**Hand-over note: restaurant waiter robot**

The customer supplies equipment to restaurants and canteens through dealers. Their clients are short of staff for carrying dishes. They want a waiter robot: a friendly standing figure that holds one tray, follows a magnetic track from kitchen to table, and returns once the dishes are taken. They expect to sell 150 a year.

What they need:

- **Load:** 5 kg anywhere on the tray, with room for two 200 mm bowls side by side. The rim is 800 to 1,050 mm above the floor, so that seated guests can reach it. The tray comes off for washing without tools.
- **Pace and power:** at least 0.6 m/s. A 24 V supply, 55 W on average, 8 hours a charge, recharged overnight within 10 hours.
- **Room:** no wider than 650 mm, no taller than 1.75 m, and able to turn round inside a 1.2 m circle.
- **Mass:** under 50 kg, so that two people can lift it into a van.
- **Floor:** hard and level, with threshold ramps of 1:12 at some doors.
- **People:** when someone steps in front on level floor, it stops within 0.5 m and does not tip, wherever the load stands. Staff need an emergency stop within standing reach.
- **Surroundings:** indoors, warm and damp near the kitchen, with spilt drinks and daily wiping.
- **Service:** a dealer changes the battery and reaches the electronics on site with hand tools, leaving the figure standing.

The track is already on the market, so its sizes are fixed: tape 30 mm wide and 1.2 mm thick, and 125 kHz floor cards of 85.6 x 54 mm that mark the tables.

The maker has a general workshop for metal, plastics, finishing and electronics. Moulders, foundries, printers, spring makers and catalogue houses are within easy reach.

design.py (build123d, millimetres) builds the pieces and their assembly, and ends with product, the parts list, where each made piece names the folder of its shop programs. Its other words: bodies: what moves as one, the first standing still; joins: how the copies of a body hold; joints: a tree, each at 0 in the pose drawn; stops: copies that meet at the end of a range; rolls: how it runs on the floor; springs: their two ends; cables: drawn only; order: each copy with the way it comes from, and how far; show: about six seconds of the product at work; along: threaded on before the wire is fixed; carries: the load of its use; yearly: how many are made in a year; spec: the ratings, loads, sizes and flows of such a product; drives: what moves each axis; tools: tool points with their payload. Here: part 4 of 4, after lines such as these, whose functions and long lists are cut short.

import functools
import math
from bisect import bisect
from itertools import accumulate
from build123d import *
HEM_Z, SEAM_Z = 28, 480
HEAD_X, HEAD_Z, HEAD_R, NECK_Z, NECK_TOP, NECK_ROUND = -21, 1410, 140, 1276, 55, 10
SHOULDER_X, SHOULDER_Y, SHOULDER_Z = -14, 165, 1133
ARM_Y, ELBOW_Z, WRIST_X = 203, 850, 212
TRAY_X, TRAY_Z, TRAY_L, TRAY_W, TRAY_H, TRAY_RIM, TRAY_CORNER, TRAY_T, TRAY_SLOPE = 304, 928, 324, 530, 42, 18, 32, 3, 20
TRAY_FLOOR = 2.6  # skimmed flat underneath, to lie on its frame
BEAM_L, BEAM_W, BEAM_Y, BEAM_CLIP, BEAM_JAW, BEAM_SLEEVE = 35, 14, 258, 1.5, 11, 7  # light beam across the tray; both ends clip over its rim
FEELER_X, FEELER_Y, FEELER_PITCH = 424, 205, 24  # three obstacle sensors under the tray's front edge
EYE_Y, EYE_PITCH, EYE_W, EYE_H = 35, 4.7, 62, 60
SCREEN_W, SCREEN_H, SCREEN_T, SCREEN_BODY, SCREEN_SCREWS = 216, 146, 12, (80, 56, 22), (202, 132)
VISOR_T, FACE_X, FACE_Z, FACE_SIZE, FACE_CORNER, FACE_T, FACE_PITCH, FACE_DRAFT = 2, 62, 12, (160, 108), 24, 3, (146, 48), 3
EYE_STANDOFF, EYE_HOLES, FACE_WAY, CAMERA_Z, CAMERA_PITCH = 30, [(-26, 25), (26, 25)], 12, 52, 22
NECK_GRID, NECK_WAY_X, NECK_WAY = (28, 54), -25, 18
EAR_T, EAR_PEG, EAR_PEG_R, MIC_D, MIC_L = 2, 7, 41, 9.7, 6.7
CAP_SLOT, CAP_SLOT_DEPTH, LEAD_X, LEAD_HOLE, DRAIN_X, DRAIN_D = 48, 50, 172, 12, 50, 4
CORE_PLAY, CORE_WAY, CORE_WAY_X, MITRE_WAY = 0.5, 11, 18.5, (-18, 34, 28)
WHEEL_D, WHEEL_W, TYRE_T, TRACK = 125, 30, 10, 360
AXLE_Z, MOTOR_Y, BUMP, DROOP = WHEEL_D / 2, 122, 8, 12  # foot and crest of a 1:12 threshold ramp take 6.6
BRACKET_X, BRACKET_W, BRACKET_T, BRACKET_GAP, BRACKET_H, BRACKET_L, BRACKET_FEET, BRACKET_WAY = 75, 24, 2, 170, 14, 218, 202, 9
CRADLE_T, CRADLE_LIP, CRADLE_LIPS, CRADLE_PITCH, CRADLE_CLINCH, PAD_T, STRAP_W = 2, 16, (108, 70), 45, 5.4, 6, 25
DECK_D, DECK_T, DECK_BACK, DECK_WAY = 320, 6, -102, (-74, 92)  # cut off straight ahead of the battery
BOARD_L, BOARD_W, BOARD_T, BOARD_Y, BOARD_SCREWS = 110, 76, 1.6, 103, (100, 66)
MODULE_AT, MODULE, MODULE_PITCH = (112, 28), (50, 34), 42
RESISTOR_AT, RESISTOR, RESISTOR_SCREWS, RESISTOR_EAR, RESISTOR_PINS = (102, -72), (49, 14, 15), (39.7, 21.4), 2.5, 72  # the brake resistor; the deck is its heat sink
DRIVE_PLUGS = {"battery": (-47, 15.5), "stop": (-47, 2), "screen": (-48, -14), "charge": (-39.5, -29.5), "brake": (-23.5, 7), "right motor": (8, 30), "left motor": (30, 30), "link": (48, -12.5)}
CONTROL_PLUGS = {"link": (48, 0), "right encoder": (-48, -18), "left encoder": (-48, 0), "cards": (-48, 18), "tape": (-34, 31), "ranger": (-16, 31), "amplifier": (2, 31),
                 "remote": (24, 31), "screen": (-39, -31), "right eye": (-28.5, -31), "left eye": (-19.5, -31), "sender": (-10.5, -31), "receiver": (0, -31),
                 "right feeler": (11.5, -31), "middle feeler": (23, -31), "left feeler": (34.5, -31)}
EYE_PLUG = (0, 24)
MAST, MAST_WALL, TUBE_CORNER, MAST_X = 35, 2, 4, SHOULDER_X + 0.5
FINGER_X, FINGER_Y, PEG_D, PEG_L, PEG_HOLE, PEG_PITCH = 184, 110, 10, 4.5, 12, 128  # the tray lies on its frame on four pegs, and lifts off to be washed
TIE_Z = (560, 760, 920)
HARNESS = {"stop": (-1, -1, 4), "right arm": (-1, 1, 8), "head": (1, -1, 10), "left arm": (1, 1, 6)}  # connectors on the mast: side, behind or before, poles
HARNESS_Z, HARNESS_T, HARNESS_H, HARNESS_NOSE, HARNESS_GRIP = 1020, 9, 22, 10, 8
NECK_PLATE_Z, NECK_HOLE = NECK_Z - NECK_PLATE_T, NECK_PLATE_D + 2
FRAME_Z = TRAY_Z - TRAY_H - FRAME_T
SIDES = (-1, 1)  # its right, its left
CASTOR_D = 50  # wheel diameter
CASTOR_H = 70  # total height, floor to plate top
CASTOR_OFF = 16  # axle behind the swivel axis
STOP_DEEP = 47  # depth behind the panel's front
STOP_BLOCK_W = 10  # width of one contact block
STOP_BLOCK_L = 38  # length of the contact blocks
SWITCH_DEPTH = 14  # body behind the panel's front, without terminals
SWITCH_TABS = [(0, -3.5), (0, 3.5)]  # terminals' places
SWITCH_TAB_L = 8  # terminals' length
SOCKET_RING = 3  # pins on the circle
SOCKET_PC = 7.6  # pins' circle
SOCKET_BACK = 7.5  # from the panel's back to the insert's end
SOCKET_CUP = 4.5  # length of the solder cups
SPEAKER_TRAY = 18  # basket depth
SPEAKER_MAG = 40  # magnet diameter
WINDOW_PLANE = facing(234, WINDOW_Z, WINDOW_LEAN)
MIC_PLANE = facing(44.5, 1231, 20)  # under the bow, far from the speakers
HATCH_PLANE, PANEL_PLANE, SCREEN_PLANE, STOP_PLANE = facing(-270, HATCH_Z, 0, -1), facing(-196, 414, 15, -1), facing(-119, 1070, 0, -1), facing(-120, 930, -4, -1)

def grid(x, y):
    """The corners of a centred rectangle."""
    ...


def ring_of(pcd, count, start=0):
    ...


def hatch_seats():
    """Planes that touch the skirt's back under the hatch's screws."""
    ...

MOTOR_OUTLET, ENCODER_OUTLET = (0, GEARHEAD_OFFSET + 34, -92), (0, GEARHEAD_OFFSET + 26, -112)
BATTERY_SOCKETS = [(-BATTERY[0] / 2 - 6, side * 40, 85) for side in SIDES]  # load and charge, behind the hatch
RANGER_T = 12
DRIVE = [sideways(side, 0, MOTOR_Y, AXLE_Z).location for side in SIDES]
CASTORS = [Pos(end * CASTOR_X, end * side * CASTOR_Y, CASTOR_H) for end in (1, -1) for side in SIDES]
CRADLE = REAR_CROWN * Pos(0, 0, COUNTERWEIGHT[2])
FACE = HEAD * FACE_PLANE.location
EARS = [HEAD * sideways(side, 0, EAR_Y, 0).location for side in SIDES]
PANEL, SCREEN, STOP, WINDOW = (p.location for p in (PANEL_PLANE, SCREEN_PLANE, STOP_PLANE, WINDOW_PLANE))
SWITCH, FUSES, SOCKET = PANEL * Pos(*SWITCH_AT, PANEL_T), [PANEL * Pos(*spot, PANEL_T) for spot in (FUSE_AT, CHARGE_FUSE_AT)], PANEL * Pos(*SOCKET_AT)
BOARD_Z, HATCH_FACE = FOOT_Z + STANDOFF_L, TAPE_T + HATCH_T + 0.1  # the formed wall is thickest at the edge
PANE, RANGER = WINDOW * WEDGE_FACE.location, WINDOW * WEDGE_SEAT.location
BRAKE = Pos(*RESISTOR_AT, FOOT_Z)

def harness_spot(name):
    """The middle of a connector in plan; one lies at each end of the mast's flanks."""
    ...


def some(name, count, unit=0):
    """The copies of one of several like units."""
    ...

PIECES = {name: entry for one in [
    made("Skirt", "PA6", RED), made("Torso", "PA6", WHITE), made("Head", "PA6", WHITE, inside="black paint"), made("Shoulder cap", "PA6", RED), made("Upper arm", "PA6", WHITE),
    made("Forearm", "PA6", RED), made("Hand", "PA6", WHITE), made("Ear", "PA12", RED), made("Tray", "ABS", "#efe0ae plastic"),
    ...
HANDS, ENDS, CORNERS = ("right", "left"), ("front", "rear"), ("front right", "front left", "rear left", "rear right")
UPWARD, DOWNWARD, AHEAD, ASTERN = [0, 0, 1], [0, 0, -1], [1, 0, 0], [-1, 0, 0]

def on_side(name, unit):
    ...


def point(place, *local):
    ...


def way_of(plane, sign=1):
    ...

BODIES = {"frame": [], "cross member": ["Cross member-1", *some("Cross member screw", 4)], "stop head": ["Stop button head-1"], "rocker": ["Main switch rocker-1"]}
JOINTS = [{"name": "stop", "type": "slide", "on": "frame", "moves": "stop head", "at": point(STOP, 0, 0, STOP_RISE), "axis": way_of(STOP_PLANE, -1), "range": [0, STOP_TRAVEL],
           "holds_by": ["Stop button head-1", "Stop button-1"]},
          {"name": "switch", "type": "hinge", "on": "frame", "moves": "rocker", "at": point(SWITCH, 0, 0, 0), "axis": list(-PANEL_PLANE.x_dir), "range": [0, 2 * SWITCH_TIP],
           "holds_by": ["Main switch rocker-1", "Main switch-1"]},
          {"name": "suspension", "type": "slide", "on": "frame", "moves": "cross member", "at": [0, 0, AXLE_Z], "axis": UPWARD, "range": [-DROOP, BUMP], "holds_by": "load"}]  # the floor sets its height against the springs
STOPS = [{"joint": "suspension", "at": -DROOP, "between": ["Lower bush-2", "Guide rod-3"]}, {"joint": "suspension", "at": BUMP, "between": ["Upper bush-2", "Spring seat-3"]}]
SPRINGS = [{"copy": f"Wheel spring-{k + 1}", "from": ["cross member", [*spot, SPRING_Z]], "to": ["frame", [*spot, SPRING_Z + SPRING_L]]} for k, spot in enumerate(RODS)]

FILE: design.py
JOINS = [  # besides these, every screw of the chassis, the couplings and the shoulders is set with medium thread lock
    *[[name, "Mast-1", "weld"] for name in ["Mast foot-1", *some("Yoke tube", 2), *some("Gusset", 4)]],  # MIG fillets
    *[[name, "Mast foot-1", "weld"] for name in some("Gusset", 4)], *[[name, "Neck plate-1", "weld"] for name in ("Neck stem-1", "Neck ring-1")],
    *[[name, "Mast-1", "tie"] for name in [*some("Cable tie", 3), "Socket tie-1"]], *[["Socket tie-1", f"{name.capitalize()} socket-1", "tie"] for name in HARNESS],
    *[[f"{name.capitalize()} plug-1", f"{name.capitalize()} socket-1", "snap"] for name in HARNESS], *[[name, "Deck-1", "snap"] for name in some("Grommet", 2)],
    *[["Battery strap-1", other, "tie"] for other in ("Battery-1", "Castor bridge-2")],  # closed by hook and loop
    ["Battery pad-1", "Battery cradle-1", "glue"], ["Hatch gasket-1", "Hatch-1", "glue"],
    *[[name, f"Castor bridge-{k + 1}", "press"] for k in (0, 1) for name in some("Castor nut", 8, k)],
    *[[name, "Battery cradle-1", "press"] for name in some("Cradle nut", 2)],
    *[[name, piece, "press"] for piece, names in (("Head-1", some("Head insert", 12)), ("Skirt-1", some("Wedge insert", 2)), ("Sensor wedge-1", some("Wedge insert", 2, 1)))
      for name in names],  # knurled, and melted in with an iron
    *[[name, piece, "crimp"] for piece, names in (("Skirt-1", some("Skirt nut", 4) + some("Hatch nut", 4) + some("Panel nut", 4)), ("Torso-1", some("Screen nut", 4)), ("Head-1", some("Head nut", 4)),
                                                  ("Neck stem-1", some("Stem nut", 2)), ("Forearm core-1", on_side("Core nut", 0)), ("Forearm core-2", on_side("Core nut", 1)))
      for name in names],  # set with a rivet tool, and drawn without their bulge
    ["Torso-1", "Skirt-1", "rests"], *[[name, "Skirt-1", "glue"] for name in some("Waist pad", 4)],
    ["Tray-1", "Tray frame-1", "rests"], *[[name, "Tray-1", "glue"] for name in some("Tray peg", 4)], *[[name, "Tray-1", "clamp"] for name in ("Beam sender-1", "Beam receiver-1")],
    *[[tape, other, "glue"] for tape, others in (("Window tape-1", ("Front window-1", "Sensor wedge-1")), ("Visor tape-1", ("Visor-1", "Head-1"))) for other in others],
    ["Microphone-1", "Torso-1", "glue"], *[[name, "Head-1", "glue"] for name in some("Ear", 2)],  # clear silicone
    ["Main switch-1", "Switch panel-1", "snap"], ["Neck band-1", "Torso-1", "tie"], ["Bow-1", "Neck band-1", "glue"],
    ["Charge socket insert-1", "Charge socket-1", "press"], ["Charge socket pins-1", "Charge socket insert-1", "press"]]
for k, (side, word) in enumerate(zip(SIDES, HANDS)):
    n = k + 1
    BODIES["cross member"] += [*(f"{name}-{n}" for name in ("Wheel carrier", "Gearmotor", "Bearing housing", "Outer spacer", "Circlip")), *some("Upper bush", 2, k), *some("Lower bush", 2, k),
                               *some("Motor screw", 4, k), *some("Housing screw", 4, k), *some("Bearing outer ring", 2, k)]
    BODIES[f"{word} wheel"] = [*(f"{name}-{n}" for name in ("Axle", "Gearmotor shaft", "Coupling spider", "Key", "Wheel hub", "Tyre", "Wheel washer", "Wheel screw with thread lock")),
                               *(copy for name in ("Coupling hub", "Coupling key", "Coupling screw", "Bearing inner ring", "Bearing spacer") for copy in some(name, 2, k))]
    JOINTS += [{"name": f"{word} wheel", "type": "hinge", "on": "cross member", "moves": f"{word} wheel", "at": [0, side * TRACK / 2, AXLE_Z], "axis": [0, 1, 0]}]
    JOINS += [*[[name, f"Wheel carrier-{n}", "press"] for name in some("Upper bush", 2, k) + some("Lower bush", 2, k)],  # r7 in H7, drawn at the nominal size
              *[[name, f"Axle-{n}", "press"] for name in some("Bearing inner ring", 2, k)],
              [f"Circlip-{n}", f"Bearing housing-{n}", "snap"], [f"Tyre-{n}", f"Wheel hub-{n}", "glue"], [f"{word.title()} arm core-1", f"Forearm core-{n}", "weld"],
              *[[f"{a}-{n}", f"{b}-{n}", "glue"] for a, b in (("Shoulder cap", "Upper arm"), ("Upper arm", "Forearm"), ("Forearm", "Hand"))]]  # epoxy, which also fills the play round the cores
for k, word in enumerate(CORNERS):
    BODIES[f"{word} fork"], BODIES[f"{word} castor wheel"] = [f"Castor fork-{k + 1}"], [f"Castor wheel-{k + 1}"]
    JOINTS += [{"name": f"{word} swivel", "type": "hinge", "on": "frame", "moves": f"{word} fork", "at": point(CASTORS[k], 0, 0, 0), "axis": UPWARD},
               {"name": f"{word} castor", "type": "hinge", "on": f"{word} fork", "moves": f"{word} castor wheel", "at": point(CASTORS[k], -CASTOR_OFF, 0, CASTOR_D / 2 - CASTOR_H), "axis": [0, 1, 0]}]


def put(names, way=None, travel=60, **more):
    return {"put": [names] if isinstance(names, str) else names, **({"from": way, "travel": travel} if way else {}), **more}


def group(name, *steps):
    return {"group": name, "steps": list(steps)}


def drive_unit(k):
    n, word, out, inward = k + 1, HANDS[k], [0, SIDES[k], 0], [0, -SIDES[k], 0]
    bearings = [[f"Bearing inner ring-{i}", f"Bearing outer ring-{i}"] for i in (2 * n - 1, 2 * n)]
    return [group(f"{word} axle", put(f"Axle-{n}"), put(bearings[0], out), put([f"Bearing spacer-{2 * n - 1}", f"Outer spacer-{n}"], out), put(bearings[1], out)),
            group(f"{word} housing", put(f"Bearing housing-{n}"), put(f"@{word} axle", out), put(f"Circlip-{n}", out, 30),
                  put(f"Coupling key-{2 * n}", UPWARD, 40), put(f"Coupling hub-{2 * n}", inward, 30), put(f"Coupling screw-{2 * n}", UPWARD, 40)),
            group(f"{word} motor", put([f"Gearmotor-{n}", f"Gearmotor shaft-{n}"]), put(f"Coupling key-{2 * n - 1}", UPWARD, 40), put(f"Coupling hub-{2 * n - 1}", out, 30),
                  put(f"Coupling screw-{2 * n - 1}", UPWARD, 40), put(f"Coupling spider-{n}", out, 30)),
            group(f"{word} wheel", put(f"Wheel hub-{n}"), put(f"Tyre-{n}", inward, 40)),
            group(f"{word} drive", put(f"Wheel carrier-{n}"), put(some("Upper bush", 2, k), UPWARD, 20), put(some("Lower bush", 2, k), DOWNWARD, 20),
                  put(f"@{word} motor", inward), put(some("Motor screw", 4, k), inward, 130), put(f"@{word} housing", out), put(some("Housing screw", 4, k), out),
                  put(f"Bearing spacer-{2 * n}", out, 30), put(f"Key-{n}", UPWARD, 40), put(f"@{word} wheel", out),
                  put(f"Wheel washer-{n}", out, 20), put(f"Wheel screw with thread lock-{n}", out, 20))]


def arm(k):  # its leads are laid along the core as the shells are threaded on, before these are bonded
    n, word, out, inward = k + 1, HANDS[k], [0, SIDES[k], 0], [0, -SIDES[k], 0]
    return [group(f"{word} core", put(f"{word.title()} arm core-1"), put(f"Forearm core-{n}", AHEAD), put(on_side("Core nut", k), UPWARD, 20)),
            group(f"{word} arm", put(f"@{word} core"), put(f"Forearm-{n}", AHEAD, 400), put(f"Hand-{n}", AHEAD, 140), put(f"Upper arm-{n}", UPWARD, 360),
                  put(f"Shoulder bar-{n}", inward, 30), put(some("Core screw", 2, k), out, 50), put(f"Shoulder cap-{n}", out, 70))]


def plug_in(name):
    return put(f"{name} plug-1", path=[[0, 0, 20], [-160, 0, 0]])


BACK, OUT_OF_SCREEN, BEFORE_RANGER, BEHIND_RANGER = way_of(PANEL_PLANE), way_of(SCREEN_PLANE), way_of(Plane(RANGER)), way_of(Plane(RANGER), -1)
# In service: battery, boards and plugs by the hatch; fuses, skids and castors from outside; head and arms, with their plugs, by the screen's opening;
# the chassis with its drives comes off downward by the skirt screws and the pillar screws, once battery, cradle and counterweight are out
ORDER = [
    *drive_unit(0), *drive_unit(1), *arm(0), *arm(1),
    *[group(f"{word} castors", put(f"Castor bridge-{k + 1}"), put(some("Castor nut", 8, k), UPWARD, 20),
            *[put([f"Castor {part}-{2 * k + n}" for part in ("plate", "fork", "wheel")], DOWNWARD) for n in (1, 2)], put(some("Castor screw", 8, k), DOWNWARD, 80)) for k, word in enumerate(ENDS)],
    *[group(f"{word} sensor", put(f"Sensor bracket-{k + 1}"), put(name, DOWNWARD, 30), put(some("Sensor screw", 2, k), UPWARD, 20))
      for k, (word, name) in enumerate(zip(ENDS, ("Tape sensor-1", "Card reader-1")))],
    group("mast", put("Mast foot-1"), put("Mast-1", UPWARD), put(some("Gusset", 4), UPWARD, 1100), put("Yoke tube-1", [0, -1, 0]), put("Yoke tube-2", [0, 1, 0])),
    group("neck", put("Neck plate-1"), put(["Neck stem-1", "Neck ring-1"], DOWNWARD, 30), put(some("Stem nut", 2), ASTERN, 20)),
    group("deck", put("Deck-1"), put("@mast", UPWARD), put(some("Foot screw", 4), UPWARD, 100), put(some("Foot washer", 4), DOWNWARD, 20), put(some("Foot nut", 4), DOWNWARD, 20),
          put(some("Grommet", 2), UPWARD, 20), put(some("Board standoff", 12), UPWARD, 20), put(["Drive board-1", "Control board-1", "Amplifier-1", "Remote receiver-1"], UPWARD, 30), put(some("Board screw", 12), UPWARD, 30),
          put("Brake resistor-1", UPWARD, 40), put(some("Resistor screw", 2), UPWARD, 40)),
    group("cradle", put("Battery cradle-1"), put(some("Cradle nut", 2), UPWARD, 20), put("Battery pad-1", UPWARD, 30)), group("hatch", put("Hatch-1"), put("Hatch gasket-1", AHEAD, 80)),
    group("obstacle sensor", put("Sensor wedge-1"), put(some("Wedge insert", 2, 1), BEHIND_RANGER, 20),
          put("Obstacle sensor-1", BEHIND_RANGER, 20), put(some("Obstacle sensor screw", 2), BEHIND_RANGER, 20)),
    group("skirt", put("Skirt-1"), put(some("Skirt nut", 4), DOWNWARD, 20), put(some("Panel nut", 4), BACK, 40),
          *[put(f"Hatch nut-{k + 1}", way_of(seat), 20) for k, seat in enumerate(hatch_seats())], put(some("Wedge insert", 2), way_of(WINDOW_PLANE), 30),
          put("@obstacle sensor", way_of(WINDOW_PLANE), 40), put(some("Wedge screw", 2), way_of(WINDOW_PLANE), 30), put("Window tape-1", BEFORE_RANGER, 30), put("Front window-1", BEFORE_RANGER, 30),
          *[put(f"Waist pad-{k + 1}", way, 20) for k, way in enumerate((AHEAD, [0, 1, 0], ASTERN, [0, -1, 0]))]),
    group("panel", put("Switch panel-1"), put(["Main switch-1", "Main switch rocker-1"], BACK, 40), put(some("Fuse holder", 2), BACK, 50), put(some("Fuse holder nut", 2), way_of(PANEL_PLANE, -1), 40),
          put(["Charge socket-1", "Charge socket insert-1", "Charge socket pins-1"], way_of(PANEL_PLANE, -1), 30), put("Charge socket nut-1", BACK, 20)),
    group("torso", put("Torso-1"), put(some("Screen nut", 4), OUT_OF_SCREEN, 40), put("Microphone-1", way_of(MIC_PLANE), 20), put(["Stop button-1", "Stop button head-1"], way_of(STOP_PLANE), 50),
          put("Stop button nut-1", way_of(STOP_PLANE, -1), 30), put("Stop button contacts-1", way_of(STOP_PLANE, -1), 30)),
    group("face", put("Face plate-1"), put(some("Eye standoff", 4), AHEAD, 20), put(some("Eye standoff nut", 4), ASTERN, 20), put("Camera-1", AHEAD, 40), put(some("Camera screw", 2), ASTERN, 20),
          put(some("Eye board", 2), AHEAD, 20), put(some("Eye screw", 4), AHEAD, 20)),
    group("head", put("Head-1"), put(some("Head insert", 4), AHEAD, 90), put(some("Head nut", 4), DOWNWARD, 20),
          *[step for k, side in enumerate(SIDES) for step in (put(some("Head insert", 4, k + 1), [0, side, 0], 20),
                                                              put([f"Speaker{part}-{k + 1}" for part in ("", " magnet", " cone", " terminals")], [0, side, 0], 50),
                                                              put(some("Speaker screw", 4, k), [0, side, 0], 20), put(f"Ear-{k + 1}", [0, side, 0], 20))],
          put("@neck", DOWNWARD, 30), put(some("Head screw", 4), DOWNWARD, 30), put("@face", AHEAD, 100), put(some("Face screw", 4), AHEAD, 90), put("Visor tape-1", AHEAD, 90), put("Visor-1", AHEAD, 90)),
    group("tray frame", put("Tray frame-1"), put(some("Tray obstacle sensor", 3), DOWNWARD, 20), put(some("Tray sensor screw", 6), DOWNWARD, 30)),
    group("tray", put("Tray-1"), put(some("Tray peg", 4), DOWNWARD, 20)),
    put("Base plate-1"), put("@front castors", UPWARD), put("@rear castors", UPWARD), put(some("Bridge screw", 8), UPWARD),
    put("Skid post-1", DOWNWARD, 80), put("Skid post screw-1", UPWARD, 30), put(some("Skid", 3), DOWNWARD, 30), put(some("Skid washer", 3), DOWNWARD, 30), put(some("Skid screw", 3), DOWNWARD, 30),
    put("@front sensor", UPWARD), put("@rear sensor", UPWARD), put(some("Bracket screw", 4), UPWARD),
    put(some("Guide rod", 4), UPWARD), put(some("Rod washer", 4), DOWNWARD, 30), put(some("Rod screw", 4), DOWNWARD, 30), put("@right drive", UPWARD, 190), put("@left drive", UPWARD, 190),
    put("Cross member-1", UPWARD, 100), put(some("Cross member screw", 4), UPWARD, 100),  # tightened on the rods, which set the carriers in line
    put(some("Wheel spring", 4), UPWARD, 90), put(some("Spring seat", 4), UPWARD, 90), put(some("Seat screw", 4), UPWARD, 30),
    put(some("Pillar", 4), UPWARD, 180), put(some("Pillar screw", 4), DOWNWARD, 30), put("@deck", UPWARD), put(some("Deck screw", 4), UPWARD), put(some("Cable tie", 3), in_place="tied"),
    *[put(f"{name.capitalize()} socket-1", [0, side, 0], 30) for name, (side, _, _) in HARNESS.items()], put("Socket tie-1", in_place="tied"),
    put("@skirt", UPWARD, 1300), put(some("Skirt screw", 4), DOWNWARD, 30), put("@panel", BACK, 80), put(some("Panel screw", 4), BACK, 50),
    put("@torso", UPWARD, 850), plug_in("Stop"), put("@right arm", [0, -1, 0], 200), put("@left arm", [0, 1, 0], 200), put(some("Shoulder screw", 4), ASTERN, 150), plug_in("Right arm"), plug_in("Left arm"),
    put("@head", UPWARD, 240), put(some("Stem screw", 2), ASTERN, 150), plug_in("Head"),
    put(["Touch screen-1", "Touch screen glass-1"], OUT_OF_SCREEN, 80), put(some("Screen screw", 4), OUT_OF_SCREEN, 50),
    put(some("Tray post", 4), UPWARD, 40), put("@tray frame", UPWARD, 40), put(some("Frame screw", 4), UPWARD, 60), put("@tray", path=[[0, 0, PEG_L + 0.5], [400, 0, 0]]),
    put("Beam sender-1", [0, -1, 0], 30), put("Beam receiver-1", [0, 1, 0], 30), put("Neck band-1", in_place="tied"), put("Bow-1", AHEAD, 80),
    put("Counterweight-1", path=[[0, 0, 20], [-180, 0, 0]]), put("@cradle", ASTERN, 180), put(some("Cradle screw", 2), DOWNWARD, 110),
    put("Battery-1", path=[[0, 0, 10], [-180, 0, 0]]), put("Battery strap-1", in_place="tied"),
    put("@hatch", ASTERN, 80), *[put(f"Hatch {part}-{k + 1}", way_of(seat), 30) for k, seat in enumerate(hatch_seats()) for part in ("spring washer", "screw")]]


# A sheathed cable holds all the cores of its unit, and is drawn up to its socket without its plug
def lead(d, *corners, finish="black rubber", rides=("frame", 0)):
    """A cable that runs straight from corner to corner and rounds each at four diameters; rides: a body that carries its first corners."""
    spots = [Vector(*corner) for corner in corners]
    ways = [(b - a).normalized() for a, b in zip(spots, spots[1:])]
    through = [(0, spots[0], ways[0])]
    for k, (before, after) in enumerate(zip(ways, ways[1:]), 1):
        tangent = 4 * d * math.tan(math.radians(before.get_angle(after)) / 2)
        through += [(k, spots[k] - before * tangent, before), (k, spots[k] + after * tangent, after)]
    through.append((len(ways), spots[-1], ways[-1]))
    return {"d": d, "finish": finish, "through": [[rides[0] if k < rides[1] else "frame", [round(v, 1) for v in spot], [round(v, 3) for v in way]] for k, spot, way in through]}


def upright(x, y, *heights):
    return [(x, y, z) for z in heights]


def out_of(place, spot, way, length):
    """A terminal on a placed unit, and the corner that its lead runs straight to."""
    return [point(place, *spot), point(place, *(Vector(*spot) + Vector(*way) * length))]


def plug(side, name, level, beside=0):
    """Up from a plug of the drive board (side -1) or the control board."""
    x, y = (CONTROL_PLUGS if side > 0 else DRIVE_PLUGS)[name]
    return upright(x, side * BOARD_Y + y + beside, BOARD_Z + BOARD_T, BOARD_Z + level)


def module_plug(side, x, row, level):
    """Up from a socket of the amplifier (side -1) or the remote receiver."""
    return upright(MODULE_AT[0] + x, side * MODULE_AT[1] + row * (MODULE[1] - 8) / 2, BOARD_Z + BOARD_T + 7, BOARD_Z + level)


def grommet_way(side, place, low, level):
    x, y = ring_of(13, 5)[place]
    return upright(DECK_WAY[0] + x, side * (DECK_WAY[1] + y), low, BOARD_Z + level)


def trunk(side, layer, y, start, end):
    """In from that side, and up the back of the mast under the ties."""
    x = MAST_X - MAST / 2 - 2 - 4 * layer
    return [(x, y + side * 36, start - 20), *upright(x, y, start, end)]


def harness_pin(name, place):
    x, y = harness_spot(name)
    return x + 4.2 * place, y


def to_socket(name, place, side, layer, y, start):
    """Up the trunk, and round the mast's corner into the socket of that name."""
    (x, beside), way = harness_pin(name, place), trunk(side, layer, y, start, TIE_Z[-1] + 18)
    return [*way, (way[-1][0], beside, TIE_Z[-1] + 45), *upright(x, beside, HARNESS_Z - 20 - (x - way[-1][0]) / 2, HARNESS_Z)]


def from_plug(name, place, rise=18):
    top = HARNESS_Z + HARNESS_H + HARNESS_GRIP
    return upright(*harness_pin(name, place), top, top + rise)


def screen_plug(x, y):
    return out_of(SCREEN, (x, y, -SCREEN_BODY[2]), DOWNWARD, 18)


def neck_way(place, end):
    x, y = ring_of(9, 6)[place]
    return upright(HEAD_X + NECK_WAY_X + x, y, NECK_PLATE_Z - 25, end)


def head_way(pin, place, end):
    """From the head's plug, behind the yoke and up through the neck."""
    return [*from_plug("head", pin), (MAST_X - MAST / 2 - 10 + 2 * pin, MAST / 2 + 4, SHOULDER_Z - 35 + 4 * pin), *neck_way(place, end)]


def arm_way(side, place):
    """Beside the shoulder bar, down the arm's core, forward on it and up out of the forearm."""
    shift = 3.6 * place
    y, z = side * (ARM_Y + shift), SHOULDER_Z + shift
    return [(SHOULDER_X + 21, side * 95, z - 45 + 2 * place), (SHOULDER_X + CORE_WAY_X, side * 135, z), (SHOULDER_X + CORE_WAY_X, y, z), (SHOULDER_X + CORE_WAY_X, y, SHOULDER_Z - 70),
            (SHOULDER_X + 15, y, ELBOW_Z + 15), (SHOULDER_X + LEAD_X, y, ELBOW_Z + 15), (SHOULDER_X + LEAD_X, y, ELBOW_Z + 48)]


def beam_way(side):
    x, y, z = TRAY_X - BEAM_L / 2 - BEAM_SLEEVE, side * BEAM_Y, TRAY_Z + BEAM_W / 2
    return [(SHOULDER_X + LEAD_X + 4, y - side * 12, TRAY_Z - 20), (x - 78, y + side * 13, TRAY_Z - 6), (x - 36, y + side * 11, z), (x - 10, y, z), (x, y, z)]


def feeler_way(side, y, end, aside):
    x, z = SHOULDER_X + LEAD_X, FRAME_Z - 6
    return [(x - aside, side * (y + 6), ELBOW_Z + 48 + aside), (x + 2 - aside, side * y, z), (FEELER_X - 45, side * y, z), (FEELER_X - 26, end, z), (FEELER_X - 9, end, z)]


def battery_plug(socket, pole, reach):
    x, y, z = BATTERY_SOCKETS[socket]
    return out_of(CRADLE, (x, y + pole * (3.6, 2.5)[socket], z + CRADLE_T + PAD_T), ASTERN, reach)


RED_WIRE, GREY = "red rubber", "grey rubber"
FUSE_TABS, SWITCH_TAB_Z = [(0, y, -33) for y in (-3, 3)], -SWITCH_DEPTH - SWITCH_TAB_L
SOCKET_CUPS = [(x, y, -SOCKET_BACK - SOCKET_CUP) for x, y in ring_of(SOCKET_PC, SOCKET_RING, 30)]
FLOOR_SENSOR_TOPS = [upright(end * BRACKET_X, 0, HEM_Z + BRACKET_H, 64) for end in (1, -1)]
STOP_TERMINALS = [(x, y, 8 - STOP_DEEP) for x, y in grid(STOP_BLOCK_W, STOP_BLOCK_L - 12)]
POWER = [
    *(lead(3, *battery_plug(k, -side, 18), (-222, side * 36, 260), (-150, side * 20, 340), *out_of(FUSES[k], FUSE_TABS[0], DOWNWARD, 24)[::-1], finish=RED_WIRE) for k, side in enumerate(SIDES)),
    lead(3, *out_of(FUSES[0], FUSE_TABS[1], DOWNWARD, 40), *out_of(SWITCH, (*SWITCH_TABS[1], SWITCH_TAB_Z), DOWNWARD, 51)[::-1], finish=RED_WIRE),
    lead(3, *out_of(SWITCH, (*SWITCH_TABS[0], SWITCH_TAB_Z), DOWNWARD, 22), (-140, -60, 320), *plug(-1, "battery", 44, 2)[::-1], finish=RED_WIRE),
    lead(3, *battery_plug(0, -1, 18), (-226, -48, 240), *plug(-1, "battery", 30, -2)[::-1]),
    *(lead(d, *out_of(place, terminal, DOWNWARD, reach), corner, *plug(-1, "charge", level, beside)[::-1], finish=colour) for d, place, terminal, reach, corner, level, beside, colour in (
        (3, FUSES[1], FUSE_TABS[1], 40, (-100, -50, 340), 78, -3.2, RED_WIRE), (3, SOCKET, SOCKET_CUPS[0], 50, (-110, -30, 350), 90, 3.2, RED_WIRE), (1.6, SOCKET, SOCKET_CUPS[2], 42, (-105, -40, 345), 84, 0, GREY))),
    *(lead(2, *plug(-1, "brake", 50 + 3 * end, 1.25 * end), (RESISTOR_AT[0] + end * RESISTOR_PINS / 2, RESISTOR_AT[1], BOARD_Z + 50 + 3 * end), point(BRAKE, end * RESISTOR_PINS / 2, 0, RESISTOR[2] / 2)) for end in SIDES),
    lead(3, *battery_plug(1, 1, 18), (-222, 44, 260), (-160, 46, 345), *out_of(SOCKET, SOCKET_CUPS[1], DOWNWARD, 30)[::-1]),
    *(lead(4, *out_of(DRIVE[k], MOTOR_OUTLET, (0, 1, 0), 20), corner, *grommet_way(-1, place, low, level), *plug(-1, f"{word} motor", level)[::-1], rides=("cross member", 2))
      for k, (word, corner, place, low, level) in enumerate((("right", (-20, -96, 136), 0, 142, 50), ("left", (-36, -84, 152), 4, 154, 64)))),
    lead(3, *plug(-1, "screen", 130), *trunk(-1, 2, -14, 420, SHOULDER_Z - 73), *screen_plug(30, -10)[::-1])]
STOP_CIRCUIT = [
    lead(4, *plug(-1, "stop", 105), *to_socket("stop", 0, -1, 2, -8, 390), finish=RED_WIRE),
    *(lead(2, *from_plug("stop", 0.5 * (k - 1.5), 12), (-28 - 3 * k, -50, HARNESS_Z + 42), (-62, -30 - 3 * k, STOP_PLANE.origin.Z + (62 if y > 0 else -42)),
           *out_of(STOP, (x, y, z), (0, y / abs(y), 0), 30)[::-1], finish=RED_WIRE) for k, (x, y, z) in enumerate(STOP_TERMINALS))]
CHASSIS = [
    lead(5, *plug(-1, "link", 38), (72, -40, 258), (72, 40, 258), *plug(1, "link", 38)[::-1], finish=GREY),
    *(lead(3, *out_of(DRIVE[k], ENCODER_OUTLET, (0, 1, 0), rise), (-20, y, 99 + rise), *grommet_way(1, place, 99 + rise, level), *plug(1, f"{word} encoder", level)[::-1], finish=GREY,
           rides=("cross member", 2)) for k, (word, rise, y, place, level) in enumerate((("right", 56, 92, 3, 26), ("left", 36, 100, 1, 32)))),
    lead(3, *FLOOR_SENSOR_TOPS[0], (60, 40, 150), (-10, 106, 178), *grommet_way(1, 0, 178, 44), *plug(1, "tape", 44)[::-1], finish=GREY),
    lead(3, *FLOOR_SENSOR_TOPS[1], (-48, 40, 66), (-48, 100, 100), *grommet_way(1, 2, 108, 50), *plug(1, "cards", 50)[::-1], finish=GREY),
    lead(3, *out_of(RANGER, (0, 0, -RANGER_T), DOWNWARD, 25), (110, 125, 292), *plug(1, "ranger", 72)[::-1], finish=GREY),
    lead(4, *module_plug(1, 0, 1, 45), *plug(1, "remote", 45)[::-1], finish=GREY),
    lead(3, *module_plug(-1, -7, 1, 57), *plug(1, "amplifier", 57)[::-1])]

HEAD_LEADS = [
    lead(3, *plug(1, "screen", 60), *trunk(1, 2, 10, 330, SHOULDER_Z - 73), *screen_plug(-30, -10)[::-1], finish=GREY),
    lead(3, *module_plug(-1, 7, 1, 85), (0, -46, 304), *trunk(-1, 2, -2, 330, SHOULDER_Z - 80), *screen_plug(8, -10)[::-1], finish=GREY),
    *(lead(3, *plug(1, f"{word} eye", level), *to_socket("head", pin, 1, 1, lane, level + 275)) for word, level, lane, pin in (("right", 75, 2, 0.5), ("left", 95, 6, 1.5))),
    *(lead(3, *head_way(pin, place, end), *out_of(FACE, (side * EYE_Y + EYE_PLUG[0], EYE_PLUG[1], FACE_T + EYE_STANDOFF), DOWNWARD, 70)[::-1])
      for side, pin, place, end in ((-1, 0.5, 0, 1345), (1, 1.5, 1, 1330))),
    *(lead(3.5, *module_plug(-1, -7 * side, -1, level), *to_socket("head", pin, -1, 1, lane, level + 330)) for side, level, lane, pin in zip(SIDES, (150, 110), (-6, -2), (-1.5, -0.5))),
    *(lead(3.5, *head_way(pin, place, end), *out_of(ear, (0, -SPEAKER_MAG / 2 - 2.2, -SPEAKER_TRAY - 1.5), DOWNWARD, 45)[::-1])
      for ear, pin, place, end in zip(EARS, (-1.5, -0.5), (4, 2), (1320, 1350))),
    lead(3, *screen_plug(0, 18), *neck_way(3, 1420), *out_of(FACE, (0, CAMERA_Z, FACE_T), DOWNWARD, 45)[::-1], finish=GREY),
    *(lead(1.4, *screen_plug(20 + 1.5 * pad, 18), (-45, -30 - 1.5 * pad, SHOULDER_Z + 40), (15, -30 - 1.5 * pad, SHOULDER_Z + 60), *out_of(MIC_PLANE.location, (-2 * pad, 0, -MIC_L), DOWNWARD, 14)[::-1], finish=colour)
      for pad, colour in zip(SIDES, (RED_WIRE, "black rubber")))]
TRAY_LEADS = [  # each sensor has its own socket, and a plug that passes the forearm's hole
    cable for name, level, lane, side, place, rest in (
        ("sender", 160, -6, -1, 1, beam_way(-1)), ("right feeler", 135, -10, -1, 0, feeler_way(-1, 156, -FEELER_Y, 6)), ("middle feeler", 110, -14, -1, -1, feeler_way(-1, 148, 0, 0)),
        ("receiver", 185, 10, 1, 1, beam_way(1)), ("left feeler", 210, 14, 1, 0, feeler_way(1, 156, FEELER_Y, 6)))
    for cable in (lead(3, *plug(1, name, level), *to_socket(f"{HANDS[side > 0]} arm", -place, 1, 0, lane, level + 290)),
                  lead(3, *from_plug(f"{HANDS[side > 0]} arm", -place), *arm_way(side, place), *rest))]

product = {
    "name": "Restaurant waiter robot",
    "yearly": 150,
    "pieces": PIECES,
    "bodies": BODIES,
    "joins": JOINS,
    "joints": JOINTS,
    "stops": STOPS,
    "springs": SPRINGS,
    "drives": [{"joint": f"{word} wheel", "by": [f"Gearmotor-{k + 1}", f"Gearmotor shaft-{k + 1}"], "rated": 2, "peak": 3.3, "speed": 640} for k, word in enumerate(HANDS)],
    "rolls": {"along": AHEAD, "wheels": [*([f"{word} wheel", f"Tyre-{k + 1}"] for k, word in enumerate(HANDS)), *([f"{word} castor", f"Castor wheel-{k + 1}"] for k, word in enumerate(CORNERS))]},
    "tools": [{"on": "Tray-1", "at": [TRAY_X, 0, TRAY_Z - TRAY_H + TRAY_FLOOR], "payload_kg": 5}],
    "carries": [{"on": ["Tray-1"], "newtons": 49}],
    # Rails    24 V, 6.3 A: battery, fuse, main switch, drive board (POWER, 1 mm2)
    #          29.4 V, 3 A: charge socket, blocking diode on the drive board, second fuse, the battery's own port; the socket's pins are dead
    #          24 V, 4.8 A: motor rail, through the drive board's MOSFET and relay       24 V, 0.4 A: touch screen, from the drive board
    #          5 V, 3 A: LM2596 on the drive board, by the link to the control board; 1.7 A are drawn
    # Motors   right, left: one DRV8871 each, limited to 2.4 A or 3.3 N m, which also brakes them (POWER); no fans.
    #          No holding brakes: unpowered, it stays put only up to about 1:45, so tape and stations lie on level floor.
    #          0.7 m/s at most, going forward; it starts and stops at 0.35 m/s2, for an obstacle at 1 m/s2, and never brakes with more than 60 N.
    #          With 5 kg on the tray the rear castors lift at 75 N of braking: 1.6 m/s2, or a slope of 9 degrees
    # Stop     one NC contact lies in series with the relay's coil, the other with the MOSFET's gate; each alone cuts the motor rail, and the
    #          controller reads button and rail. The MOSFET comes on slowly after the relay has closed, which so takes no inrush.
    #          The dropped relay lays the motors on the 12 ohm brake resistor: 1 m/s2 from full speed (STOP_CIRCUIT)
    # Charging the charger's plug bridges the third pin to minus, which holds relay and MOSFET off and tells the controller (POWER)
    # Inputs   of the control board: both Hall encoders, tape sensor, card reader (Wiegand, on two pin interrupts), obstacle sensor (USART 1, both ways)
    #          and remote receiver (CHASSIS); light beam and three tray obstacle sensors (TRAY_LEADS); the screen (USART 0, HEAD_LEADS)
    # Outputs  eye boards by a MOSFET on the control board, 0.45 A; speakers by the amplifier, which has its 5 V from the control board
    #          and its sound from the screen; camera and microphone plug into the screen (HEAD_LEADS)
    # Plugs    24 V: JST VH, Mini-Fit and Micro-Fit, no two alike; 5 V: JST XH, PH and ZH, alike only for like units (eyes, tray sensors);
    #          battery: XT60 for the load, XT30 to charge. Stop button, head and each arm part from the trunk at a connector of their own size on the mast
    "cables": POWER + STOP_CIRCUIT + CHASSIS + HEAD_LEADS + TRAY_LEADS,
    "order": ORDER,
    "show": [{"light": True, "seconds": 0.5}, {"move": {"roll": 700}, "seconds": 2},
             {"move": {"suspension": 5}, "seconds": 0.3}, {"move": {"suspension": 0}, "seconds": 0.3},
             {"move": {f"{word} swivel": 30 for word in CORNERS}, "seconds": 0.4}, {"move": {f"{word} swivel": 0 for word in CORNERS}, "seconds": 0.4}, {"move": {"roll": 1400}, "seconds": 2}],
    "spec": {"size": [None, None, 1550], "grams": 36000, "volts": 24, "watts": 55, "run_hours": 8},
}
